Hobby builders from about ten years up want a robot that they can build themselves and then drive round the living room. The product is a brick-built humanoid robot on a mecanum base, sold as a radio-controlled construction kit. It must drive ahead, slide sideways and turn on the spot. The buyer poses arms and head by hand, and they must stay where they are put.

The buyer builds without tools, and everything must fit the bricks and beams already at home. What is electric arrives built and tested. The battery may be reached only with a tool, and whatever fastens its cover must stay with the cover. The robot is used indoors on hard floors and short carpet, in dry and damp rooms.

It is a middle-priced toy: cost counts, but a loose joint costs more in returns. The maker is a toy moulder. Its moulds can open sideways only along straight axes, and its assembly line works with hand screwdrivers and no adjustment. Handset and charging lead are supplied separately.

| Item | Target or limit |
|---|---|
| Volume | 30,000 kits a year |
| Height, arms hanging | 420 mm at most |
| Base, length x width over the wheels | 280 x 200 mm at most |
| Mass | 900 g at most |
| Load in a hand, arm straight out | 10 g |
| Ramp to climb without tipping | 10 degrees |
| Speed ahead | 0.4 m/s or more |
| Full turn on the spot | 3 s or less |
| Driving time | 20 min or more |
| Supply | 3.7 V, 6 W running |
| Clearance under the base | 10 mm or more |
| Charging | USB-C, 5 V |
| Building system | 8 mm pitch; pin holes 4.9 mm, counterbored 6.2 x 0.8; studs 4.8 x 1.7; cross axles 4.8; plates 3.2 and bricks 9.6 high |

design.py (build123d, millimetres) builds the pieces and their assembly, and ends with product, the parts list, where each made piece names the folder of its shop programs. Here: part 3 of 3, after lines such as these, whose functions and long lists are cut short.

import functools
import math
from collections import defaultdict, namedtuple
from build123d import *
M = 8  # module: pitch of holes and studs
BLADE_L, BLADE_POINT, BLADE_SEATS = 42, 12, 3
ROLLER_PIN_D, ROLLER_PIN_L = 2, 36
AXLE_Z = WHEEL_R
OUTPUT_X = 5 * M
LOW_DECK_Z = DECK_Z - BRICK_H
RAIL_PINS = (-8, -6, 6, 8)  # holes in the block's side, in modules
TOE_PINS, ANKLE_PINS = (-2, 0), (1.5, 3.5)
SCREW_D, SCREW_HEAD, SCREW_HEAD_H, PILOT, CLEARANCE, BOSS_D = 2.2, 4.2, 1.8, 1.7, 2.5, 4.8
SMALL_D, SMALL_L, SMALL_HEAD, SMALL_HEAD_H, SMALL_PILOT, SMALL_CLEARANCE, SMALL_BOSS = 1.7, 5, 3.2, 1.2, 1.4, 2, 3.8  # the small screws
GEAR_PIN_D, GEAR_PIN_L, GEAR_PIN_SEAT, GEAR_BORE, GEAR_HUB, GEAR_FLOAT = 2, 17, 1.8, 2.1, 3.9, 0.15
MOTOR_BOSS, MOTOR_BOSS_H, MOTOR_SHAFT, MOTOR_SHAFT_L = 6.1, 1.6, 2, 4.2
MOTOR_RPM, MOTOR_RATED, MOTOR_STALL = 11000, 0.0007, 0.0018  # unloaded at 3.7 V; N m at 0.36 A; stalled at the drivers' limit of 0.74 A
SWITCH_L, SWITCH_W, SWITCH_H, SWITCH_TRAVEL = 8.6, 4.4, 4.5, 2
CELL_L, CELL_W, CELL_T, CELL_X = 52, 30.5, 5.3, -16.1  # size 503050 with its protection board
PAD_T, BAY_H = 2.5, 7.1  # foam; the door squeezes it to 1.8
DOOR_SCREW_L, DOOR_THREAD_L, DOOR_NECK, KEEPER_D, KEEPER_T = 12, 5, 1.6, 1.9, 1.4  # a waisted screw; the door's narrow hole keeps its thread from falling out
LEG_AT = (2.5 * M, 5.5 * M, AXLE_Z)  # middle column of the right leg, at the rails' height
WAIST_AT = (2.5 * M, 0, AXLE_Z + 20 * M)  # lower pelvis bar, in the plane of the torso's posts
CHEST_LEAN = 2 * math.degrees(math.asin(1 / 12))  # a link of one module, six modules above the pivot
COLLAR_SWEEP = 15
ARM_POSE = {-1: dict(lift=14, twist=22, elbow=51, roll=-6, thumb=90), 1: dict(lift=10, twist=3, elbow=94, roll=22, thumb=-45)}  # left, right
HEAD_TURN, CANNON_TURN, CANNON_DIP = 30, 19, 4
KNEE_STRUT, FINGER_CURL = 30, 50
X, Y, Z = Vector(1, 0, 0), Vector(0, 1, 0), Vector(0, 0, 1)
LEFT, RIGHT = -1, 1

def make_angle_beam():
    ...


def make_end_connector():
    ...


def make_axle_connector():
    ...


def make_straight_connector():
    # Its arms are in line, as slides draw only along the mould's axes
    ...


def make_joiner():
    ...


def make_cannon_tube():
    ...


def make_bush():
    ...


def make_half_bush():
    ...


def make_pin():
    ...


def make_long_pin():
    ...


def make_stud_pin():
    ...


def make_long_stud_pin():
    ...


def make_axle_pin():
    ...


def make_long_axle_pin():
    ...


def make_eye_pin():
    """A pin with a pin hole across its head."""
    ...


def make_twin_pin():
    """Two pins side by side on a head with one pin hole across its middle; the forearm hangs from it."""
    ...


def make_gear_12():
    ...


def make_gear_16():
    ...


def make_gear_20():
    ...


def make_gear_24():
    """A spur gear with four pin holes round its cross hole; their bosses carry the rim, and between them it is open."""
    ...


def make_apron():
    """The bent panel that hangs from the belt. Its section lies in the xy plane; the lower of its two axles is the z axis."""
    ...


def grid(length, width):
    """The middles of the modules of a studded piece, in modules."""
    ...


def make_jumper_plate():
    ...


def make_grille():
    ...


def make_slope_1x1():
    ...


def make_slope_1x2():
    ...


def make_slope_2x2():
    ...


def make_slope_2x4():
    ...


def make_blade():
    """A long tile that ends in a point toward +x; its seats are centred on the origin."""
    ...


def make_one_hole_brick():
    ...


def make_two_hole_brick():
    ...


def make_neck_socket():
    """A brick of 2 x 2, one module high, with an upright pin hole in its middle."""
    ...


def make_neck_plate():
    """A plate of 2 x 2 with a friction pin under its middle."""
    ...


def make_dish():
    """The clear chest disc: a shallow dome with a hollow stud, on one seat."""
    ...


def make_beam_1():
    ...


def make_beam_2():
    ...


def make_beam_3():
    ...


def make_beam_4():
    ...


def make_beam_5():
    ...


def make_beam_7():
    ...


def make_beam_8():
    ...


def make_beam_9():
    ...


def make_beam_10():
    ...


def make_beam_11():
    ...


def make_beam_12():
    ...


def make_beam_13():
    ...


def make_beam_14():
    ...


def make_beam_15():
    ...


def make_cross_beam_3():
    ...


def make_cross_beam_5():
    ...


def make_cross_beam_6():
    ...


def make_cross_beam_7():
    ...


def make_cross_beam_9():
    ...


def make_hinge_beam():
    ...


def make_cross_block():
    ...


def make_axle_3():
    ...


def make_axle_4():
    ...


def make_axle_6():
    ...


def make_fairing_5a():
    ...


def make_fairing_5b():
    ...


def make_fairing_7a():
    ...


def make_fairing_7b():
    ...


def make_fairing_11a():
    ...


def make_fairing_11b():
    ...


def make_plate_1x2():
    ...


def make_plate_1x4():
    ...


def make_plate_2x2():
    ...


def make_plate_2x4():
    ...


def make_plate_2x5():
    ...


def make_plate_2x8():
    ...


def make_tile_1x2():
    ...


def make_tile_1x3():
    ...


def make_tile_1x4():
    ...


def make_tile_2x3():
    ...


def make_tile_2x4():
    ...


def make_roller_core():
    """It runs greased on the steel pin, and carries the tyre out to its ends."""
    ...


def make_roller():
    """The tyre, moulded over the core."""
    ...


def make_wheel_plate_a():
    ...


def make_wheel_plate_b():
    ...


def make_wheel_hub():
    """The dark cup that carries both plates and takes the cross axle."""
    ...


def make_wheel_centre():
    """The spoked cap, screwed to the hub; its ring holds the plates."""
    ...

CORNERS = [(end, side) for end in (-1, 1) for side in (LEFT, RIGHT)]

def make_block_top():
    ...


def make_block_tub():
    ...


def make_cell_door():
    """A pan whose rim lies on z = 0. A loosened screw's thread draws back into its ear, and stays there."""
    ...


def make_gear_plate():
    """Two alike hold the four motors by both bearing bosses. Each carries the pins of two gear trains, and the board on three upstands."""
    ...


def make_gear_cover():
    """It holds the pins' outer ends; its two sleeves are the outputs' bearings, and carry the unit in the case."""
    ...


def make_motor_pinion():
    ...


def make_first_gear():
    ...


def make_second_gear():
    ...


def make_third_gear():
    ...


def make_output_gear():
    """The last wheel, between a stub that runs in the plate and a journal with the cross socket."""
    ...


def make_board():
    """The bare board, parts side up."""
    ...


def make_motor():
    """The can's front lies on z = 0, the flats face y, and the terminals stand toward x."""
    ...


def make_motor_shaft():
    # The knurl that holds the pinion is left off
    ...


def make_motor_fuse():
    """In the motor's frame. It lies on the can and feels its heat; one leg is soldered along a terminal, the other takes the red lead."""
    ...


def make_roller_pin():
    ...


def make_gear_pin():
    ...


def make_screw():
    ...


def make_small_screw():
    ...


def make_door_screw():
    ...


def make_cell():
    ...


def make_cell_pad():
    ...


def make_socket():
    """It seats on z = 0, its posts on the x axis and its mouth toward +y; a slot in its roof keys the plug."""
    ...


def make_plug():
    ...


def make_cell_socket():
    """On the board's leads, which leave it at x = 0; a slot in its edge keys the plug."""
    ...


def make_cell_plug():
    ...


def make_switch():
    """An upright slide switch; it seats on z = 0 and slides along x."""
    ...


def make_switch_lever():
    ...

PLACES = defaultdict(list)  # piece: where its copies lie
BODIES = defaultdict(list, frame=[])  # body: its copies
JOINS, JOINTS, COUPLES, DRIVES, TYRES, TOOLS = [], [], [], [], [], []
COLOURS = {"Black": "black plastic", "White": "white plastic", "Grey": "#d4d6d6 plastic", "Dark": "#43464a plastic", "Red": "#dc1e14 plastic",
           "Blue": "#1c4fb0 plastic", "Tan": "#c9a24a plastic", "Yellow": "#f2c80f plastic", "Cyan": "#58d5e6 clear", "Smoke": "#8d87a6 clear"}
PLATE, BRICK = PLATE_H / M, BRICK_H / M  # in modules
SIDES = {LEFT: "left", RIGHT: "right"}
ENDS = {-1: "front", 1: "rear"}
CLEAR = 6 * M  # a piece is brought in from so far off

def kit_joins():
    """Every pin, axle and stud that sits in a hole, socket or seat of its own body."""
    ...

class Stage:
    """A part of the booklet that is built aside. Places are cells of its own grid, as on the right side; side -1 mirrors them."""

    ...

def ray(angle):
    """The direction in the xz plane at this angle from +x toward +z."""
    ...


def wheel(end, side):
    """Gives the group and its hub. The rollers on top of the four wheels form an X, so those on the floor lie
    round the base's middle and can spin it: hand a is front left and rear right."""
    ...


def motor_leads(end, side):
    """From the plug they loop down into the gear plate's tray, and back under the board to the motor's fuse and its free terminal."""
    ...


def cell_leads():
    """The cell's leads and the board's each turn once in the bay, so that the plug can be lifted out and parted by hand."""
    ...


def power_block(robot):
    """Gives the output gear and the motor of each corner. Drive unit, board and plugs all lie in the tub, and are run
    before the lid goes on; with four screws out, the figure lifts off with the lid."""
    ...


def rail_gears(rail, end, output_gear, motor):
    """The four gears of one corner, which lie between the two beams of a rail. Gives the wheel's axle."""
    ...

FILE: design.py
def chassis_side(robot, side, corners):
    """One rail: cell (0, 0, 0) lies amid its two beams. Gives the two wheels' axles."""
    rail = robot.on((0, LEG_AT[1] / M, AXLE_Z / M), side=side)
    halves, spacers, uprights = (-14, 1), (-14, 0, 14), (-3, 3)
    rail.pin("Black pin", Y, *[(x, -2, 0) for x in RAIL_PINS])
    for x in halves:
        rail.put("Black beam 15", (x, -1, 0), X, Y, Y)
    rail.pin("Red long pin", Y, *[(x + k, -1, 0) for x in spacers for k in (0, 1)], out=True)
    rail.pin("Blue long pin", Y, *[(x, -1, 0) for x in uprights], out=True)
    for x in spacers:
        rail.put("Red beam 2", (x, 0, 0), X, Y, Y)
    bridge = rail.aside(SIDES[side] + " bridge")
    bridge.put("Black beam 11", (-OUTPUT_X / M, -1, 1), X, Y)  # its end holes carry the output axles, next to their gears
    bridge.pin("Black pin", Y, *[(x, -1, 1) for x in uprights])
    for x in uprights:
        bridge.put("Black beam 2", (x, 0, 0), Z, Y, Y)
    rail.fit(bridge, Y)
    axles = {end: rail_gears(rail, end, *corners[end, side]) for end in ENDS}
    for x in halves:
        rail.put("Black beam 15", (x, 1, 0), X, Y, Y)
    lamp = rail.on((7, -2, (LOW_DECK_Z - AXLE_Z) / M))
    lamp.stack("Grey plate 1x2", (0, 0, 0), X, Z)
    lamp.stack("Grey two hole brick", (0, 0, PLATE), X, Z)
    lamp.pin("Grey axle pin", Y, (0.5, 0, PLATE + BRICK - 0.5))
    lamp.put("Red bush", (0.5, 1, PLATE + BRICK - 0.5), Y, Z, Y)
    return axles


# ================================================================ legs: three columns, x = -1, 0 and 1
def leg(side):
    part = Stage(SIDES[side] + " leg", Pos(LEG_AT), side)
    part.put("Grey beam 12", (-1, 0, 8), Z, X)
    part.pin("Blue long pin", X, *[(-1, 0, z) for z in (8, 16, 17, 18)], out=True)
    part.pin("Black pin", X, *[(-1, 0, z) for z in (9, 14)])
    part.put("Black beam 5", (0, 0, 4), Z, X, X)
    part.put("Grey beam 3", (0, -1, 9), Y, X, X)
    part.put("Black cross beam 7", (0, 0, 10), Z, X, X)
    part.put("Grey beam 5", (0, 0, 17), Z, X, X)
    part.put("Black cross beam 9", (1, 0, 3), Z, Y, X)
    part.put("White beam 7", (1, 0, 12), Z, X, X)
    part.pin("Blue long pin", -X, *[(0, 0, z) for z in (4, 6, 20, 21)])
    part.put("Black cross beam 5", (-1, 0, 3), Z, Y, -X)
    part.put("Black cross block", (1, 0, 19), Z, Y, X)
    # Calf and shin
    part.pin("Blue long pin", X, (1, 0, 10), (1, 0, 12))
    part.put("Grey fairing 11a", (1.5, 0.5, 5.5), Z, Y, X)
    part.pin("Blue pin", -X, (0, 1, 9))
    part.pin("Blue axle pin", -X, (0, -1, 9))
    part.put("Grey fairing 11a", (-2.5, -1.5, 7.5), Z, -X, -X)
    # The inside of the leg: ankle, and the struts behind the shin
    part.pin("Black pin", -Y, *[(1, 0, z) for z in (3, 5, 9, 11)])
    part.put("Black angle beam", (1, -1, 2), Z, -Y, -Y)
    knee = part.aside(SIDES[side] + " knee")
    knee.put("Black cross beam 7", (1, -1, 8), Z, X)
    knee.pin("Black pin", X, (1, -1, 8), (1, -1, 10))
    knee.put("Black cross beam 3", (2, -1, 8), Z, X, X)
    knee.pin("Blue pin", X, (1, -1, 12))
    knee.pin("Red pin", -X, (1, -1, 14))
    knee.put("Black joiner", (0, -1, 14), -X, Y, -X)
    part.fit(knee, -Y)
    part.pin("Black pin", -Y, (0, 0, 11))
    part.put("Grey beam 2", (0, -1, 11), ray(180 - KNEE_STRUT), Y, -Y)
    # Pins for the foot's panels, and the inner panel
    part.pin("Blue long pin", Y, (-1, 0, 7))
    part.put("Black axle 3", (-1, -1, 5), Y, Z, Y)
    part.put("Grey fairing 7b", (0.5, -2.5, 4.5), -X, -Y, -Y)
    # Hip disc
    part.put("Blue axle 3", (1, 0, 19), Y, Z, Y)
    part.put("Black half bush", (1, 0.75, 19), Y, Z, Y)
    part.put("Dark gear 24", (1, 1.5, 19), X, Y, Y)
    return part


def foot(robot, side):
    """The toe is pinned to the block; then the outer panel closes the foot."""
    place = robot.on((0, LEG_AT[1] / M, AXLE_Z / M), side=side)
    place.pin("Black long pin", Y, *[(x, -2, 2) for x in TOE_PINS], out=True)
    place.put("Black beam 4", (-3, -1, 2), X, Y, Y)
    toe = place.aside(SIDES[side] + " toe")
    toe.put("Black cross beam 5", (-3, 0, 2), X, Z)
    toe.pin("Black pin", Z, (-3, 0, 2), (-1, 0, 2))
    toe.put("Black beam 4", (-3, 0, 3), X, Z, Z)
    toe.pin("Black pin", Z, (-2, 0, 3), (0, 0, 3))
    toe.put("Black beam 5", (-4, 0, 4), X, Z, Z)
    toe.pin("Black pin", Z, (-3, 0, 4), (-1, 0, 4))
    toe.put("Grey beam 3", (-3, 0, 5), X, Z, Z)
    toe.pin("Grey axle pin", -Z, (-4, 0, 4))
    toe.put("White bush" if side == LEFT else "Black bush", (-4, 0, 3), Z, X, -Z)
    toe.pin("Grey eye pin", Z, (-2, 0, 5), up=X)
    toe.pin("Black pin", X, (-2, 0, 6))
    toe.put("Grey joiner", (-1, 0, 6), X, Z, X)
    place.fit(toe, Y)
    place.put("Grey fairing 7a", (3, 2.5, 4.5), -X, Y, Y)


# ================================================================ torso: cell (0, 0, 0) lies behind the middle of the lower pelvis bar
def torso():
    frame = Stage("torso", Pos(WAIST_AT))
    both, shoulders = [frame.on(side=side) for side in SIDES], {}
    frame.put("Grey beam 10", (1, -4.5, 3), Y, X)
    for half in both:
        half.pin("Black pin", -X, (1, 2.5, 3), (1, 3.5, 3), (1, 4.5, 3))
        half.put("Black beam 9", (0, 2.5, 2), Z, X, -X)
        half.put("Black beam 13", (0, 3.5, 0), Z, X, -X)
        half.put("Grey beam 13", (0, 4.5, 0), Z, X, -X)
        half.pin("Black pin", X, (0, 2.5, 10), (0, 3.5, 11))
        half.pin("Black pin", -X, (0, 3.5, 0), (0, 4.5, 0), (0, 3.5, 1))
    frame.put("Black beam 10", (1, -4.5, 10), Y, X, X)
    frame.put("Grey beam 12", (-1, -5.5, 0), Y, X, -X)
    frame.put("Black beam 14", (-1, -6.5, 1), Y, X, -X)
    for half in both:
        half.put("White cross beam 7", (1, 0.5, 11), Y, Z, X)
        half.pin("Black pin", -X, (1, 1.5, 11))
    frame.put("Black beam 4", (0, -1.5, 11), Y, X, -X)
    for half in both:
        # Shoulder
        spacer = half.aside(SIDES[half.side] + " shoulder spacer")
        spacer.put("Black beam 1", (0, 5.5, 11), Y, X)
        spacer.pin("Black long pin", -X, (0, 5.5, 11))
        half.fit(spacer, -X)
        half.put("Grey cross beam 3", (-1, 4.5, 11), Y, Z, -X)
        half.pin("Black long pin", Z, (-1, 6.5, 11), out=True)
        shoulders[half.side] = half.put("White cross beam 3", (-1, 6.5, 12), X, Z, Z)
        # Flank
        half.pin("Blue long pin", X, (0, 4.5, 7), (0, 4.5, 9), out=True)
        half.put("Cyan beam 3", (1, 4.5, 7), Z, X, X)
        half.put("White fairing 7b", (1.5, 5, 11.5), -Z, Y, X)
        # Tiles on the fronts of the posts
        half.pin("Grey long stud pin", -X, (0, 3.5, 10), (0, 4.5, 10))
        half.pin("Grey stud pin", -X, *[(0, y, z) for y, rows in ((2.5, (4, 7)), (3.5, (4, 5, 6, 9, 12)), (4.5, (4, 6, 8, 12))) for z in rows])
        for piece, y, z in (("Smoke tile 1x4", 2.5, 5.5), ("Cyan tile 1x3", 3.5, 4), ("Black tile 1x4", 3.5, 7.5), ("Grey tile 1x4", 4.5, 4.5), ("Grey tile 1x4", 4.5, 8.5)):
            half.stack(piece, (-0.5, y, z), Z, -X)
        half.stack("Black tile 1x2", (-0.5, 3.5, 10.5), Z, -X)
        half.stack("White tile 1x3", (-0.5, 4.5, 12), Y, -X)
        # Hip panel
        half.pin("Black pin", -X, (-1, 6.5, 1))
        half.put("Black axle 3", (-2, 4.5, 1), X, Z, -X)
        half.put("Grey fairing 5a", (-3.5, 4, -0.5), Z, -X, -X)
        # Neck, and the yoke beside it
        half.pin("Black pin", Z, (1, 0.5, 11), (1, 4.5, 11))
        half.pin("Blue long pin", Z, (1, 2.5, 11), out=True)
        half.put("Black beam 3", (0, 0.5, 12), X, Z, Z)
        half.put("Black beam 3", (0, 2.5, 12), X, Z, Z)
        half.put("Black beam 3", (1, 3.5, 12), Y, Z, Z)
        half.pin("Black pin", Z, (0, 2.5, 12), (1, 3.5, 12), (1, 5.5, 12))
        half.put("Black beam 4", (-1, 2.5, 13), X, Z, Z)
        half.put("Black beam 3", (-1, 3.5, 13), X, Z, Z)
        half.put("Black beam 2", (0, 5.5, 13), X, Z, Z)
        half.pin("Grey stud pin", Z, (0, 0.5, 12), (2, 0.5, 12), (-1, 2.5, 13), (-1, 3.5, 13))
        half.stack("Black slope 2x2", (-0.5, 3, 13.5), X, Z)
    frame.stack("Black plate 2x4", (0.5, 0, 12.5), X, Z)
    socket = frame.stack("Black neck socket", (0.5, 0, 12.5 + PLATE), X, Z)
    frame.stack("White slope 2x2", (-1.5, 0, 12.5 + PLATE), X, Z)
    return frame, shoulders, socket

def chest(frame):
    """The breastplate leans forward from a pivot on the posts; a link on each side holds its top."""
    upright = frame.aside("chest")
    plate_ = upright.on((-1, 0, 2), Rot(0, -CHEST_LEAN, 0))
    right, left = plate_.on(side=RIGHT), plate_.on(side=LEFT)
    right.put("Black cross beam 7", (0, 0.5, 0), Z, Y)
    right.pin("Black pin", -Y, (0, 0.5, 2), (0, 0.5, 4))
    left.put("Black cross beam 7", (0, 0.5, 0), Z, Y, Y)
    for half in (left, right):
        half.pin("Grey stud pin", -X, (0, 0.5, 3))
        half.pin("Grey long stud pin", -X, (0, 0.5, 5))
        half.put("Black beam 4", (1, 0.5, 5), Z, X, X)
        half.pin("Black pin", -X, (1, 0.5, 7))
        half.put("Black beam 4", (0, 0.5, 7), Z, X, -X)
        half.pin("Grey long stud pin", -X, (0, 0.5, 8), (0, 0.5, 9))
    plate_.put("Black beam 8", (1, -3.5, 9), Y, X, X)
    for half in (left, right):
        posts = upright.on(side=half.side)
        half.pin("Blue long pin", Y, (0, 0.5, 0), out=True)
        half.put("Black beam 1", (0, 1.5, 0), Z, Y, Y)
        posts.put("Black eye pin", (-0.5, 2.5, 2), X, Y, Y)
        half.pin("Black pin", Y, (0, 0.5, 6))
        posts.put("Black beam 2", (-1, 1.5, 8), ray(180 + CHEST_LEAN / 2), Y, Y)
        posts.pin("Black pin", Y, (-1, 1.5, 8))
        posts.put("Black eye pin", (-0.5, 2.5, 8), X, Y, Y)
        half.pin("Grey pin", -X, (1, 3.5, 9))
        half.pin("Blue axle pin", -X, (1, 1.5, 9))
        half.put("White fairing 11b", (-1.5, 1, 10.5), -Z, -X, -X)
    front = plate_.on((-0.5, 0, 0))
    front.stack("Black plate 2x8", (0, 0, 5.5), Z, -X)
    front.stack("Black tile 2x4", (-PLATE, 0, 1.5), Z, -X)
    front.stack("Black slope 2x4", (-PLATE, 0, 5.5), Z, -X)
    for k, piece in enumerate(("Black plate 2x2", "Black plate 2x2", "Black jumper plate", "Cyan dish"), 1):
        front.stack(piece, (-k * PLATE, 0, 8.5), Z, -X)
    for half in (left, right):
        half.pin("Black eye pin", -X, (0, 0.5, 10), up=Z)
        half.pin("Black pin", Z, (-1, 0.5, 10))
        swept = half.on((-1, 0.5, 11), Rot(0, 0, -COLLAR_SWEEP))
        swept.put("Grey eye pin", (0, 0.5, 0), Y, Z, Z)
        swept.put("Black joiner", (0, 1, 0), Y, Z, Y)
        swept.pin("Grey axle pin", Y, (0, 2, 0))
        swept.put("White straight connector", (0, 4, 0), Y, Z, Y)
    return upright


def apron(frame):
    for side in SIDES:
        frame.on(side=side).pin("Grey axle pin", -X, (-1, 2.5, 0))
    belt = frame.aside("apron").on((-3, 0, 0))
    belt.put("Grey apron", (0, 0, 0), X, -Y)
    belt.put("Black axle 6", (0, -2.5, 0), Y, Z, Y)
    belt.put("Black axle 4", (0, -1.5, 1), Y, Z, Y)
    for side in SIDES:
        half = belt.on(side=side)
        half.put("White beam 3", (0, 1, 0), Z, Y, Y)
        half.put("Grey half bush", (0, 1.75, 0), Y, Z, Y)
        half.put("Yellow half bush", (0, 1.75, 1), Y, Z, Y)
        half.put("Grey axle connector", (0, 2.5, 0), X, Y, Y)
    return belt


def shoulder_plate(frame):
    frame.put("Black axle 3", (1, 6.5, 11), Z, X, Z)
    frame.put("White fairing 7a", (1.5, 5, 14.5), Y, Z, Z)


# ================================================================ arms
def arm(side, shoulder_beam):
    """Cell (0, 0, 0) is the eye in which the swing and lift axes cross."""
    name, pose = SIDES[side], ARM_POSE[side]
    swing, lift, elbow = (f"{name} {joint}" for joint in ("shoulder swing", "shoulder lift", "elbow"))
    fixed = Stage(name + " arm", Pos(WAIST_AT), side).on((0, 7.5, 12))
    upper = fixed.on(turn=Rot(pose["lift"], 0, 0), body=lift)
    upper.put("Black cross beam 6", (1, 1, 0), -Z, X)
    upper.pin("Black pin", -X, (1, 1, 0), (1, 1, -2))
    upper.put("Black cross beam 6", (0, 1, 0), -Z, X, -X)
    upper.pin("Grey long stud pin", Y, (1, 1, -1), (1, 1, -3))
    upper.pin("Grey stud pin", Y, (0, 1, -1), (0, 1, -3))
    bone = upper.put("Black hinge beam", (1, 0, 0), -Z, X, -Y)
    upper.put("Black twin pin", (0.5, 0.5, -5), Y, Z, -Y)
    gimbal = fixed.aside(name + " shoulder").on(body=swing)
    eye = gimbal.put("Black eye pin", (0, -0.5, 0), -Y, X)
    lift_pin = gimbal.pin("Grey long stud pin", -X, (0, 0, 0))
    gimbal.stack("White tile 1x2", (-0.5, 0.5, 0), Y, -X)
    fixed.fit(gimbal, -X)
    fixed.hinge(swing, (0, 0, 0), Y, [eye, shoulder_beam])
    gimbal.hinge(lift, (0, 0, 0), X, [lift_pin, bone])
    upper.stack("Black plate 2x5", (0.5, 1.5, -3), Z, Y)
    upper.stack("Grey slope 2x2", (0.5, 1.5 + PLATE, -1.5), -Z, Y)
    upper.stack("Black plate 1x2", (0.5, 1.5 + PLATE, -3), X, Y)
    upper.stack("Grey grille", (0.5, 1.5 + 2 * PLATE, -3), X, Y)
    upper.stack("Grey slope 2x2", (0.5, 1.5 + PLATE, -4.5), Z, Y)
    for x, way in ((0, -X), (1, X)):
        upper.pin("Blue axle pin", way, (x, 1, -4))
        upper.put("Grey gear 24", Vector(x, 1, -4) + way, Z, way, way)
    twisted = upper.on((0.5, 0, -7.5), Rot(0, 0, pose["twist"]))
    twisted.pin("Black long axle pin", -Z, (0, 0, 2.5))
    twisted.put("Black half bush", (0, 0, 1.75), Z, Y, -Z)
    twisted.put("Black end connector", (0, 0, 0), Z, Y, -Z)
    spacer = twisted.aside(name + " elbow spacer")
    spacer.put("Black beam 1", (0, 1, 0), Z, Y)
    elbow_pin = spacer.pin("Black long pin", Y, (0, 1, 0))
    twisted.fit(spacer, Y)
    fore, fore_eye = forearm(twisted.aside(name + " forearm").on((0, 2, 0), Rot(0, pose["elbow"], 0) * Plane((0, 0, 0), -Z, Y).location, body=elbow), pose)
    twisted.fit(fore, Y)
    twisted.hinge(elbow, (0, 0, 0), Y, [elbow_pin, fore_eye])
    return fixed


def forearm(joint, pose):
    """x runs from the elbow to the fingers, z points away from the body."""
    fore, bottom = joint.on(turn=Rot(pose["roll"], 0, 0)), 0.5 - BRICK
    fore.put("Black plate 2x4", (2.5, 0, bottom - PLATE), X, Z)
    for x in (1, 4):
        fore.stack("Black one hole brick", (x, 0, bottom), Y, Z)
    for way in (-Y, Y):
        fore.stack("Black two hole brick", Vector(2.5, 0, bottom) + way / 2, X, Z)
        fore.pin("Grey stud pin", way, *[Vector(x, 0, 0) + way / 2 for x in (2, 3)])
        fore.stack("Grey slope 1x2", Vector(1.5, 0, 0) + way, -X, way)
    eye = joint.pin("Black eye pin", -X, (1, 0, 0), up=Z)
    hand = fore.aside(joint.name + " hand")
    hand.put("Black cross beam 3", (5, 1, 0), X, Y)
    hand.pin("Black pin", -Y, (5, 1, 0), (7, 1, 0))
    hand.put("Black eye pin", (4.5, 0, 0), -X, Y, -Y)
    hand.put("Black beam 3", (6, 0, 0), X, Y, -Y)
    hand.pin("Black pin", Y, (8, 0, 0))
    finger = hand.put("Black beam 2", (8, 1, 0), ray(-FINGER_CURL), Y, Y)
    hand.pin("White pin", -Z, (6, 1, 0))
    thumb = hand.on((6, 1, -1), Rot(0, 0, pose["thumb"]))
    thumb.put("Black end connector", (0, 0, 0), X, Z, -Z)
    thumb.put("Black axle 3", (1, 0, 0), X, Z, X)
    thumb.put("White half bush", (1.75, 0, 0), X, Z, X)
    thumb.put("Black bush", (2.5, 0, 0), X, Z, X)
    fore.fit(hand, X)
    TOOLS.append({"on": finger, "at": tuple(fore.point(Vector(8, 1, 0) + ray(-FINGER_CURL))), "payload_kg": 0.01})
    top = fore.on((0, 0, 0.5 + PLATE))
    if joint.side == LEFT:  # only the left forearm carries the blade
        top.stack("Grey plate 2x8", (4.5, 0, -PLATE), X, Z)
        top.stack("Grey tile 1x4", (4.5, 0.5, 0), X, Z)
        top.stack("Grey tile 1x2", (2.5, -0.5, 0), X, Z)
        top.stack("Grey tile 1x3", (5, -0.5, 0), X, Z)
        top.stack("Grey blade", (6.5 + BLADE_SEATS / 2, 0, 0), X, Z)
    else:
        top.stack("Black plate 2x4", (2.5, 0, -PLATE), X, Z)
        top.stack("Grey tile 2x3", (3, 0, 0), X, Z)
    top.stack("Black tile 2x3", (0, 0, 0), X, Z)
    return joint, eye


# ================================================================ head and cannon
def head(frame, socket):
    neck = frame.aside("head").on((0.5, 0, 13.5 + PLATE))
    part = neck.on(turn=Rot(0, 0, HEAD_TURN), body="neck")
    neck.hinge("neck", (0, 0, 0), Z, [part.put("Black neck plate", (0, 0, 0), X, Z), socket])
    mouth, eyes, crown = PLATE + BRICK - 0.5, PLATE + 2 * BRICK - 0.5, PLATE + 2 * BRICK
    part.stack("Black two hole brick", (-0.5, 0, PLATE), Y, Z)
    part.stack("White two hole brick", (-0.5, 0, PLATE + BRICK), Y, Z)
    for k, piece in enumerate(["Black plate 1x2"] * 2 + ["Black plate 1x4"] * 2 + ["White plate 1x4", "Black plate 1x4"], 1):
        part.stack(piece, (0.5, 0, k * PLATE), Y, Z)
    part.pin("Grey stud pin", -X, *[(-0.5, y, z) for y in (-0.5, 0.5) for z in (mouth, eyes)])
    part.stack("Cyan tile 1x2", (-1, 0, eyes), Y, -X)
    part.stack("Black jumper plate", (0, 0, crown), X, Z)
    part.stack("Black slope 1x2", (-0.5, 0, crown + PLATE), X, Z)
    for way in (-Y, Y):
        part.stack("White slope 1x1", Vector(-1, 0, mouth) + way / 2, -way, -X)
        part.stack("Black slope 1x1", Vector(0.5, 0, crown) + way * 1.5, -way, Z)
    return neck


def cannon(frame):
    """It stands on a post behind the head, on its right."""
    post = frame.on((2, 2.5, 13))
    for z in (0, 2):
        post.pin("Black pin", Z, (0, 0, z))
        post.put("Black joiner", (0, 0, z + 1), Z, X, Z)
    pivot = post.on((0, 0, 5), Rot(0, 0, CANNON_TURN))
    pivot.pin("Grey eye pin", Z, (0, 0, -1), up=Y)
    tilt_pin = pivot.pin("Black pin", Y, (0, 0, 0))
    gun = pivot.aside("cannon").on(turn=Rot(0, -CANNON_DIP, 0), body="cannon tilt").on((0, 1, 2))
    cradle = gun.put("Black cross block", (0, 0, 0), -Z, X)
    gun.put("Black axle 4", (-2, 0, 0), X, Z, X)
    gun.put("Dark gear 24", (1, 0, 0), Z, X, X)
    gun.put("White axle connector", (-1, 0, 0), -Y, X, -X)
    gun.put("Dark gear 24", (-2, 0, 0), Z, X, -X)
    gun.pin("Black pin", -X, *[(-2, y, z) for y, z in grid(2, 2)])
    for y, z in grid(2, 2):
        gun.put("Black cannon tube", (-3, y, z), -X, Z, -X)
    pivot.fit(gun, Y)
    pivot.hinge("cannon tilt", (0, 0, 0), Y, [tilt_pin, cradle])


def build():
    """Goes through the factory's and the builder's steps, and gives their order."""
    robot = Stage("robot")
    corners, axles = power_block(robot), {}
    for side in SIDES:
        axles[side] = chassis_side(robot, side, corners)
        hip = robot.on((0, LEG_AT[1] / M, AXLE_Z / M), side=side)
        hip.pin("Black pin", Y, *[(x, -2, 2) for x in ANKLE_PINS])
        hip.fit(leg(side), Y)
        foot(robot, side)
    frame, shoulders, neck_socket = torso()
    frame.fit(chest(frame), -X)
    frame.fit(apron(frame), -X)
    for side in SIDES:
        half = frame.on(side=side)
        shoulder_plate(half)
        half.fit(arm(side, shoulders[side]), Y)
    frame.fit(head(frame, neck_socket), Z)
    cannon(frame)
    robot.fit(frame, -X, 4 * CLEAR)
    for end, side in CORNERS:
        stage, hub = wheel(end, side)
        JOINS.append([axles[side][end], hub, "press"])
        robot.fit(stage, side * Y)
    return robot.steps


def kit_piece(name):
    """How a piece of the kit is made, from its colour and its shape."""
    colour, shape = name.split(" ", 1)
    material = "ABS"
    if "clear" in COLOURS[colour]:
        material = "PC"
    elif shape in ("gear 20", "gear 24"):  # nylon runs on acetal
        material = "PA6"
    elif shape.endswith(("pin", "neck plate")) or shape.startswith("gear") or shape[:-1] == "axle ":
        material = ACETAL
    return {"folder": shape.replace(" ", "_") + "_clear" * (material == "PC"), "material": material, "finish": COLOURS[colour]}


def copies(piece, part):
    return [place * part for place in PLACES[piece]]


def unit_piece(name, material, finish):
    return {"folder": name.lower().replace(" ", "_"), "material": material, "finish": finish}


ACETAL, CASE_GREY = "acetal (POM)", "#c6c9c9 plastic"
MOTOR_NAME = f"small brushed DC motor 130, 3.7 V, {MOTOR_RPM} rpm, with knurled shaft {MOTOR_SHAFT} x {MOTOR_SHAFT_L} and 100 nF suppression capacitor"
SWITCH_NAME = "slide switch SPDT, 8.6 x 4.4, 2 mm travel, lever 4"
UNIT_PIECES = {
    **{name: unit_piece(name, "ABS", COLOURS["Grey"]) for name in ("Wheel plate a", "Wheel plate b", "Wheel centre")},
    **{name: unit_piece(name, "ABS", CASE_GREY) for name in ("Block top", "Block tub", "Cell door")},
    **{name: unit_piece(name, "PBT", "black plastic") for name in ("Gear plate", "Gear cover")},  # hardly swells in damp air
    **{name: unit_piece(name, ACETAL, "white plastic") for name in ("Motor pinion", "First gear", "Second gear", "Third gear", "Output gear")},
    "Wheel hub": unit_piece("Wheel hub", "ABS", COLOURS["Dark"]),
    "Roller": unit_piece("Roller", "TPE", "black plastic"),
    "Roller core": unit_piece("Roller core", "PP", "black plastic"),
    "Board": unit_piece("Board", "FR4", "green plastic"),
    "Roller pin": {"bought": f"ISO2338 {ROLLER_PIN_D}x{ROLLER_PIN_L}"},
    "Gear pin": {"bought": f"ground steel gear shaft {GEAR_PIN_D} x {GEAR_PIN_L}", "material": "steel", "finish": "steel", "grams": 0.42},
    "Screw": {"bought": "TAPPING 2.2x6.5"},
    "Small screw": {"bought": f"thread-forming pan head screw for plastics {SMALL_D} x {SMALL_L}", "material": "steel", "finish": "zinc steel", "grams": 0.14,
                    "threads": [{"male": True, "d": SMALL_D, "pitch": -0.6, "from": [0, 0, 0], "to": [0, 0, -SMALL_L]}]},
    "Door screw": {"bought": f"captive thread-forming pan head screw for plastics {SCREW_D} x {DOOR_SCREW_L}, shank waisted to {DOOR_NECK}", "material": "steel", "finish": "zinc steel", "grams": 0.37,
                   "threads": [{"male": True, "d": SCREW_D, "pitch": -0.8, "from": [0, 0, DOOR_THREAD_L - DOOR_SCREW_L], "to": [0, 0, -DOOR_SCREW_L]}]},
    "Motor": {"bought": MOTOR_NAME, "material": "steel", "finish": "zinc steel", "grams": 16.7},
    "Motor shaft": {"bought": MOTOR_NAME, "material": "steel", "finish": "steel", "grams": 0.17},
    "Motor fuse": {"bought": "radial resettable PTC fuse, holds 0.5 A at 20 C, trips at 0.63 A at 60 C", "material": "PA6", "finish": "yellow plastic", "grams": 0.2},
    "Switch": {"bought": SWITCH_NAME, "material": "steel", "finish": "zinc steel", "grams": 0.37},
    "Switch lever": {"bought": SWITCH_NAME, "material": "PA6", "finish": "black plastic", "grams": 0.04},
    "Socket": {"bought": "JST PH side-entry header S2B-PH-K, 2 poles, 2 A", "material": "PA6", "finish": "white plastic", "grams": 0.12},
    "Plug": {"bought": "JST PH plug PHR-2 with crimped contacts, 2 A", "material": "PA6", "finish": "white plastic", "grams": 0.1},
    "Cell socket": {"bought": "JST RCY housing SYR-02T with crimped contacts, 2 poles, 3 A", "material": "PA6", "finish": "red plastic", "grams": 0.4},
    "Cell plug": {"bought": "JST RCY plug SYP-02T-1 with crimped contacts, 3 A", "material": "PA6", "finish": "red plastic", "grams": 0.25},
    # The thermistor belongs to the cell's own protection circuit; the charger does not read it
    "Cell": {"bought": "rechargeable Li-poly pouch cell 503050, 3.7 V, 0.7 Ah, 10 C, with protection circuit and thermistor", "material": "aluminium", "finish": "aluminium", "grams": 15},
    "Cell pad": {"bought": f"self-adhesive foam pad {CELL_L - M} x {CELL_W - M} x {PAD_T}", "material": "foam", "finish": "black rubber", "grams": 0.1},
}
if __name__ == "__main__":
    order = build()
    assembly = Compound(children=[
        *copies("Block tub", make_block_tub()),  # Block tub
        *copies("Block top", make_block_top()),  # Block top
        *copies("Output gear", make_output_gear()),  # Output gear
        *copies("First gear", make_first_gear()),  # First gear
        *copies("Second gear", make_second_gear()),  # Second gear
        *copies("Third gear", make_third_gear()),  # Third gear
        *copies("Motor", make_motor()),  # Motor
        *copies("Motor shaft", make_motor_shaft()),  # Motor shaft
        *copies("Motor pinion", make_motor_pinion()),  # Motor pinion
        *copies("Gear pin", make_gear_pin()),  # Gear pin
        *copies("Motor fuse", make_motor_fuse()),  # Motor fuse
        *copies("Gear plate", make_gear_plate()),  # Gear plate
        *copies("Gear cover", make_gear_cover()),  # Gear cover
        *copies("Screw", make_screw()),  # Screw
        *copies("Board", make_board()),  # Board
        *copies("Socket", make_socket()),  # Socket
        *copies("Cell socket", make_cell_socket()),  # Cell socket
        *copies("Plug", make_plug()),  # Plug
        *copies("Cell plug", make_cell_plug()),  # Cell plug
        *copies("Switch", make_switch()),  # Switch
        *copies("Switch lever", make_switch_lever()),  # Switch lever
        *copies("Small screw", make_small_screw()),  # Small screw
        *copies("Door screw", make_door_screw()),  # Door screw
        *copies("Cell", make_cell()),  # Cell
        *copies("Cell door", make_cell_door()),  # Cell door
        *copies("Cell pad", make_cell_pad()),  # Cell pad
        *copies("Wheel hub", make_wheel_hub()),  # Wheel hub
        *copies("Wheel plate b", make_wheel_plate_b()),  # Wheel plate b
        *copies("Roller pin", make_roller_pin()),  # Roller pin
        *copies("Roller core", make_roller_core()),  # Roller core
        *copies("Roller", make_roller()),  # Roller
        *copies("Wheel centre", make_wheel_centre()),  # Wheel centre
        *copies("Wheel plate a", make_wheel_plate_a()),  # Wheel plate a
        *copies("Black angle beam", make_angle_beam()),  # Black angle beam
        *copies("Grey apron", make_apron()),  # Grey apron
        *copies("Black axle 3", make_axle_3()),  # Black axle 3
        *copies("Blue axle 3", make_axle_3()),  # Blue axle 3
        *copies("Grey axle 3", make_axle_3()),  # Grey axle 3
        *copies("Tan axle 3", make_axle_3()),  # Tan axle 3
        *copies("Black axle 4", make_axle_4()),  # Black axle 4
        *copies("Black axle 6", make_axle_6()),  # Black axle 6
        *copies("Grey axle connector", make_axle_connector()),  # Grey axle connector
        *copies("White axle connector", make_axle_connector()),  # White axle connector
        *copies("Blue axle pin", make_axle_pin()),  # Blue axle pin
        *copies("Grey axle pin", make_axle_pin()),  # Grey axle pin
        *copies("Black beam 1", make_beam_1()),  # Black beam 1
        *copies("Black beam 2", make_beam_2()),  # Black beam 2
        *copies("Grey beam 2", make_beam_2()),  # Grey beam 2
        *copies("Red beam 2", make_beam_2()),  # Red beam 2
        *copies("Black beam 3", make_beam_3()),  # Black beam 3
        *copies("Cyan beam 3", make_beam_3()),  # Cyan beam 3
        *copies("Grey beam 3", make_beam_3()),  # Grey beam 3
        *copies("White beam 3", make_beam_3()),  # White beam 3
        *copies("Black beam 4", make_beam_4()),  # Black beam 4
        *copies("Black beam 5", make_beam_5()),  # Black beam 5
        *copies("Grey beam 5", make_beam_5()),  # Grey beam 5
        *copies("White beam 7", make_beam_7()),  # White beam 7
        *copies("Black beam 8", make_beam_8()),  # Black beam 8
        *copies("Black beam 9", make_beam_9()),  # Black beam 9
        *copies("Black beam 10", make_beam_10()),  # Black beam 10
        *copies("Grey beam 10", make_beam_10()),  # Grey beam 10
        *copies("Black beam 11", make_beam_11()),  # Black beam 11
        *copies("Grey beam 12", make_beam_12()),  # Grey beam 12
        *copies("Black beam 13", make_beam_13()),  # Black beam 13
        *copies("Grey beam 13", make_beam_13()),  # Grey beam 13
        *copies("Black beam 14", make_beam_14()),  # Black beam 14
        *copies("Black beam 15", make_beam_15()),  # Black beam 15
        *copies("Grey blade", make_blade()),  # Grey blade
        *copies("Black bush", make_bush()),  # Black bush
        *copies("Red bush", make_bush()),  # Red bush
        *copies("White bush", make_bush()),  # White bush
        *copies("Black cannon tube", make_cannon_tube()),  # Black cannon tube
        *copies("Black cross beam 3", make_cross_beam_3()),  # Black cross beam 3
        *copies("Grey cross beam 3", make_cross_beam_3()),  # Grey cross beam 3
        *copies("White cross beam 3", make_cross_beam_3()),  # White cross beam 3
        *copies("Black cross beam 5", make_cross_beam_5()),  # Black cross beam 5
        *copies("Black cross beam 6", make_cross_beam_6()),  # Black cross beam 6
        *copies("Black cross beam 7", make_cross_beam_7()),  # Black cross beam 7
        *copies("White cross beam 7", make_cross_beam_7()),  # White cross beam 7
        *copies("Black cross beam 9", make_cross_beam_9()),  # Black cross beam 9
        *copies("Black cross block", make_cross_block()),  # Black cross block
        *copies("Cyan dish", make_dish()),  # Cyan dish
        *copies("Black end connector", make_end_connector()),  # Black end connector
        *copies("Black eye pin", make_eye_pin()),  # Black eye pin
        *copies("Grey eye pin", make_eye_pin()),  # Grey eye pin
        *copies("Grey fairing 5a", make_fairing_5a()),  # Grey fairing 5a
        *copies("Grey fairing 5b", make_fairing_5b()),  # Grey fairing 5b
        *copies("Grey fairing 7a", make_fairing_7a()),  # Grey fairing 7a
        *copies("White fairing 7a", make_fairing_7a()),  # White fairing 7a
        *copies("Grey fairing 7b", make_fairing_7b()),  # Grey fairing 7b
        *copies("White fairing 7b", make_fairing_7b()),  # White fairing 7b
        *copies("Grey fairing 11a", make_fairing_11a()),  # Grey fairing 11a
        *copies("White fairing 11a", make_fairing_11a()),  # White fairing 11a
        *copies("Grey fairing 11b", make_fairing_11b()),  # Grey fairing 11b
        *copies("White fairing 11b", make_fairing_11b()),  # White fairing 11b
        *copies("Black gear 12", make_gear_12()),  # Black gear 12
        *copies("Black gear 16", make_gear_16()),  # Black gear 16
        *copies("Black gear 20", make_gear_20()),  # Black gear 20
        *copies("Dark gear 24", make_gear_24()),  # Dark gear 24
        *copies("Grey gear 24", make_gear_24()),  # Grey gear 24
        *copies("Grey grille", make_grille()),  # Grey grille
        *copies("Black half bush", make_half_bush()),  # Black half bush
        *copies("Grey half bush", make_half_bush()),  # Grey half bush
        *copies("White half bush", make_half_bush()),  # White half bush
        *copies("Yellow half bush", make_half_bush()),  # Yellow half bush
        *copies("Black hinge beam", make_hinge_beam()),  # Black hinge beam
        *copies("Black joiner", make_joiner()),  # Black joiner
        *copies("Grey joiner", make_joiner()),  # Grey joiner
        *copies("Black jumper plate", make_jumper_plate()),  # Black jumper plate
        *copies("Black long axle pin", make_long_axle_pin()),  # Black long axle pin
        *copies("Black long pin", make_long_pin()),  # Black long pin
        *copies("Blue long pin", make_long_pin()),  # Blue long pin
        *copies("Red long pin", make_long_pin()),  # Red long pin
        *copies("Grey long stud pin", make_long_stud_pin()),  # Grey long stud pin
        *copies("Black neck plate", make_neck_plate()),  # Black neck plate
        *copies("Black neck socket", make_neck_socket()),  # Black neck socket
        *copies("Black one hole brick", make_one_hole_brick()),  # Black one hole brick
        *copies("Black pin", make_pin()),  # Black pin
        *copies("Blue pin", make_pin()),  # Blue pin
        *copies("Grey pin", make_pin()),  # Grey pin
        *copies("Red pin", make_pin()),  # Red pin
        *copies("White pin", make_pin()),  # White pin
        *copies("Black plate 1x2", make_plate_1x2()),  # Black plate 1x2
        *copies("Grey plate 1x2", make_plate_1x2()),  # Grey plate 1x2
        *copies("Black plate 1x4", make_plate_1x4()),  # Black plate 1x4
        *copies("White plate 1x4", make_plate_1x4()),  # White plate 1x4
        *copies("Black plate 2x2", make_plate_2x2()),  # Black plate 2x2
        *copies("Black plate 2x4", make_plate_2x4()),  # Black plate 2x4
        *copies("Black plate 2x5", make_plate_2x5()),  # Black plate 2x5
        *copies("Black plate 2x8", make_plate_2x8()),  # Black plate 2x8
        *copies("Grey plate 2x8", make_plate_2x8()),  # Grey plate 2x8
        *copies("Black slope 1x1", make_slope_1x1()),  # Black slope 1x1
        *copies("White slope 1x1", make_slope_1x1()),  # White slope 1x1
        *copies("Black slope 1x2", make_slope_1x2()),  # Black slope 1x2
        *copies("Grey slope 1x2", make_slope_1x2()),  # Grey slope 1x2
        *copies("Black slope 2x2", make_slope_2x2()),  # Black slope 2x2
        *copies("Grey slope 2x2", make_slope_2x2()),  # Grey slope 2x2
        *copies("White slope 2x2", make_slope_2x2()),  # White slope 2x2
        *copies("Black slope 2x4", make_slope_2x4()),  # Black slope 2x4
        *copies("White straight connector", make_straight_connector()),  # White straight connector
        *copies("Grey stud pin", make_stud_pin()),  # Grey stud pin
        *copies("Black tile 1x2", make_tile_1x2()),  # Black tile 1x2
        *copies("Cyan tile 1x2", make_tile_1x2()),  # Cyan tile 1x2
        *copies("Grey tile 1x2", make_tile_1x2()),  # Grey tile 1x2
        *copies("White tile 1x2", make_tile_1x2()),  # White tile 1x2
        *copies("Cyan tile 1x3", make_tile_1x3()),  # Cyan tile 1x3
        *copies("Grey tile 1x3", make_tile_1x3()),  # Grey tile 1x3
        *copies("White tile 1x3", make_tile_1x3()),  # White tile 1x3
        *copies("Black tile 1x4", make_tile_1x4()),  # Black tile 1x4
        *copies("Grey tile 1x4", make_tile_1x4()),  # Grey tile 1x4
        *copies("Smoke tile 1x4", make_tile_1x4()),  # Smoke tile 1x4
        *copies("Black tile 2x3", make_tile_2x3()),  # Black tile 2x3
        *copies("Grey tile 2x3", make_tile_2x3()),  # Grey tile 2x3
        *copies("Black tile 2x4", make_tile_2x4()),  # Black tile 2x4
        *copies("Black twin pin", make_twin_pin()),  # Black twin pin
        *copies("Black two hole brick", make_two_hole_brick()),  # Black two hole brick
        *copies("Grey two hole brick", make_two_hole_brick()),  # Grey two hole brick
        *copies("White two hole brick", make_two_hole_brick()),  # White two hole brick
    ])
    product = {
        "name": "Brick-built humanoid robot on a mecanum base",
        "yearly": 30000,
        "pieces": {name: UNIT_PIECES.get(name) or kit_piece(name) for name in PLACES},
        "bodies": dict(BODIES),
        "joins": JOINS + kit_joins(),
        "joints": JOINTS,
        "couples": COUPLES,
        "drives": DRIVES,
        "tools": TOOLS,
        "rolls": {"along": [-1, 0, 0], "wheels": TYRES},
        # Rails: USB 5 V, 0.2 A to the charger; cell 3.7 V, 1.5 A running and 3 A with four motors stalled, through wires
        # of 0.33 mm2, a resettable fuse that holds 2 A, and a MOSFET of 10 milliohms to the motor rail; from that 3.3 V,
        # 20 mA for the radio controller, which the charging lead feeds while it is in. The slide switch turns the MOSFET on.
        # Each motor hangs on half a DRV8833, limited to 0.74 A, by a red and a black wire of 0.14 mm2 with a keyed plug.
        # The PTC on its can, in the red wire, cuts a locked motor off before the can passes 60 C.
        # There are no brakes or sensors. The switch stops the drives; so does the controller's program when the radio
        # signal is lost, but that program and the handset are left out
        "cables": [*[lead for corner in CORNERS for lead in motor_leads(*corner)], *cell_leads()],
        "order": order,
        "show": [
            {"move": {"power switch": SWITCH_TRAVEL}, "seconds": 0.3},
            {"move": {"roll": 150, "neck": -30}, "seconds": 1.5},
            {"move": {"left shoulder lift": 22, "right shoulder lift": 25, "neck": -70, "cannon tilt": 30}, "seconds": 1},
            {"move": {"left shoulder swing": 75, "left elbow": -50, "right shoulder swing": 60, "right elbow": -90, "neck": 20}, "seconds": 1.3},
            {"move": {"left shoulder swing": 0, "left elbow": 0, "right shoulder swing": 0, "right elbow": 0, "neck": 0, "cannon tilt": 0, "roll": 60}, "seconds": 1.3},
            {"move": {"left shoulder lift": 0, "right shoulder lift": 0, "roll": 0}, "seconds": 0.8},
        ],
        "spec": {"grams": 680, "size": [246, None, 367], "volts": 3.7, "watts": 6},
    }
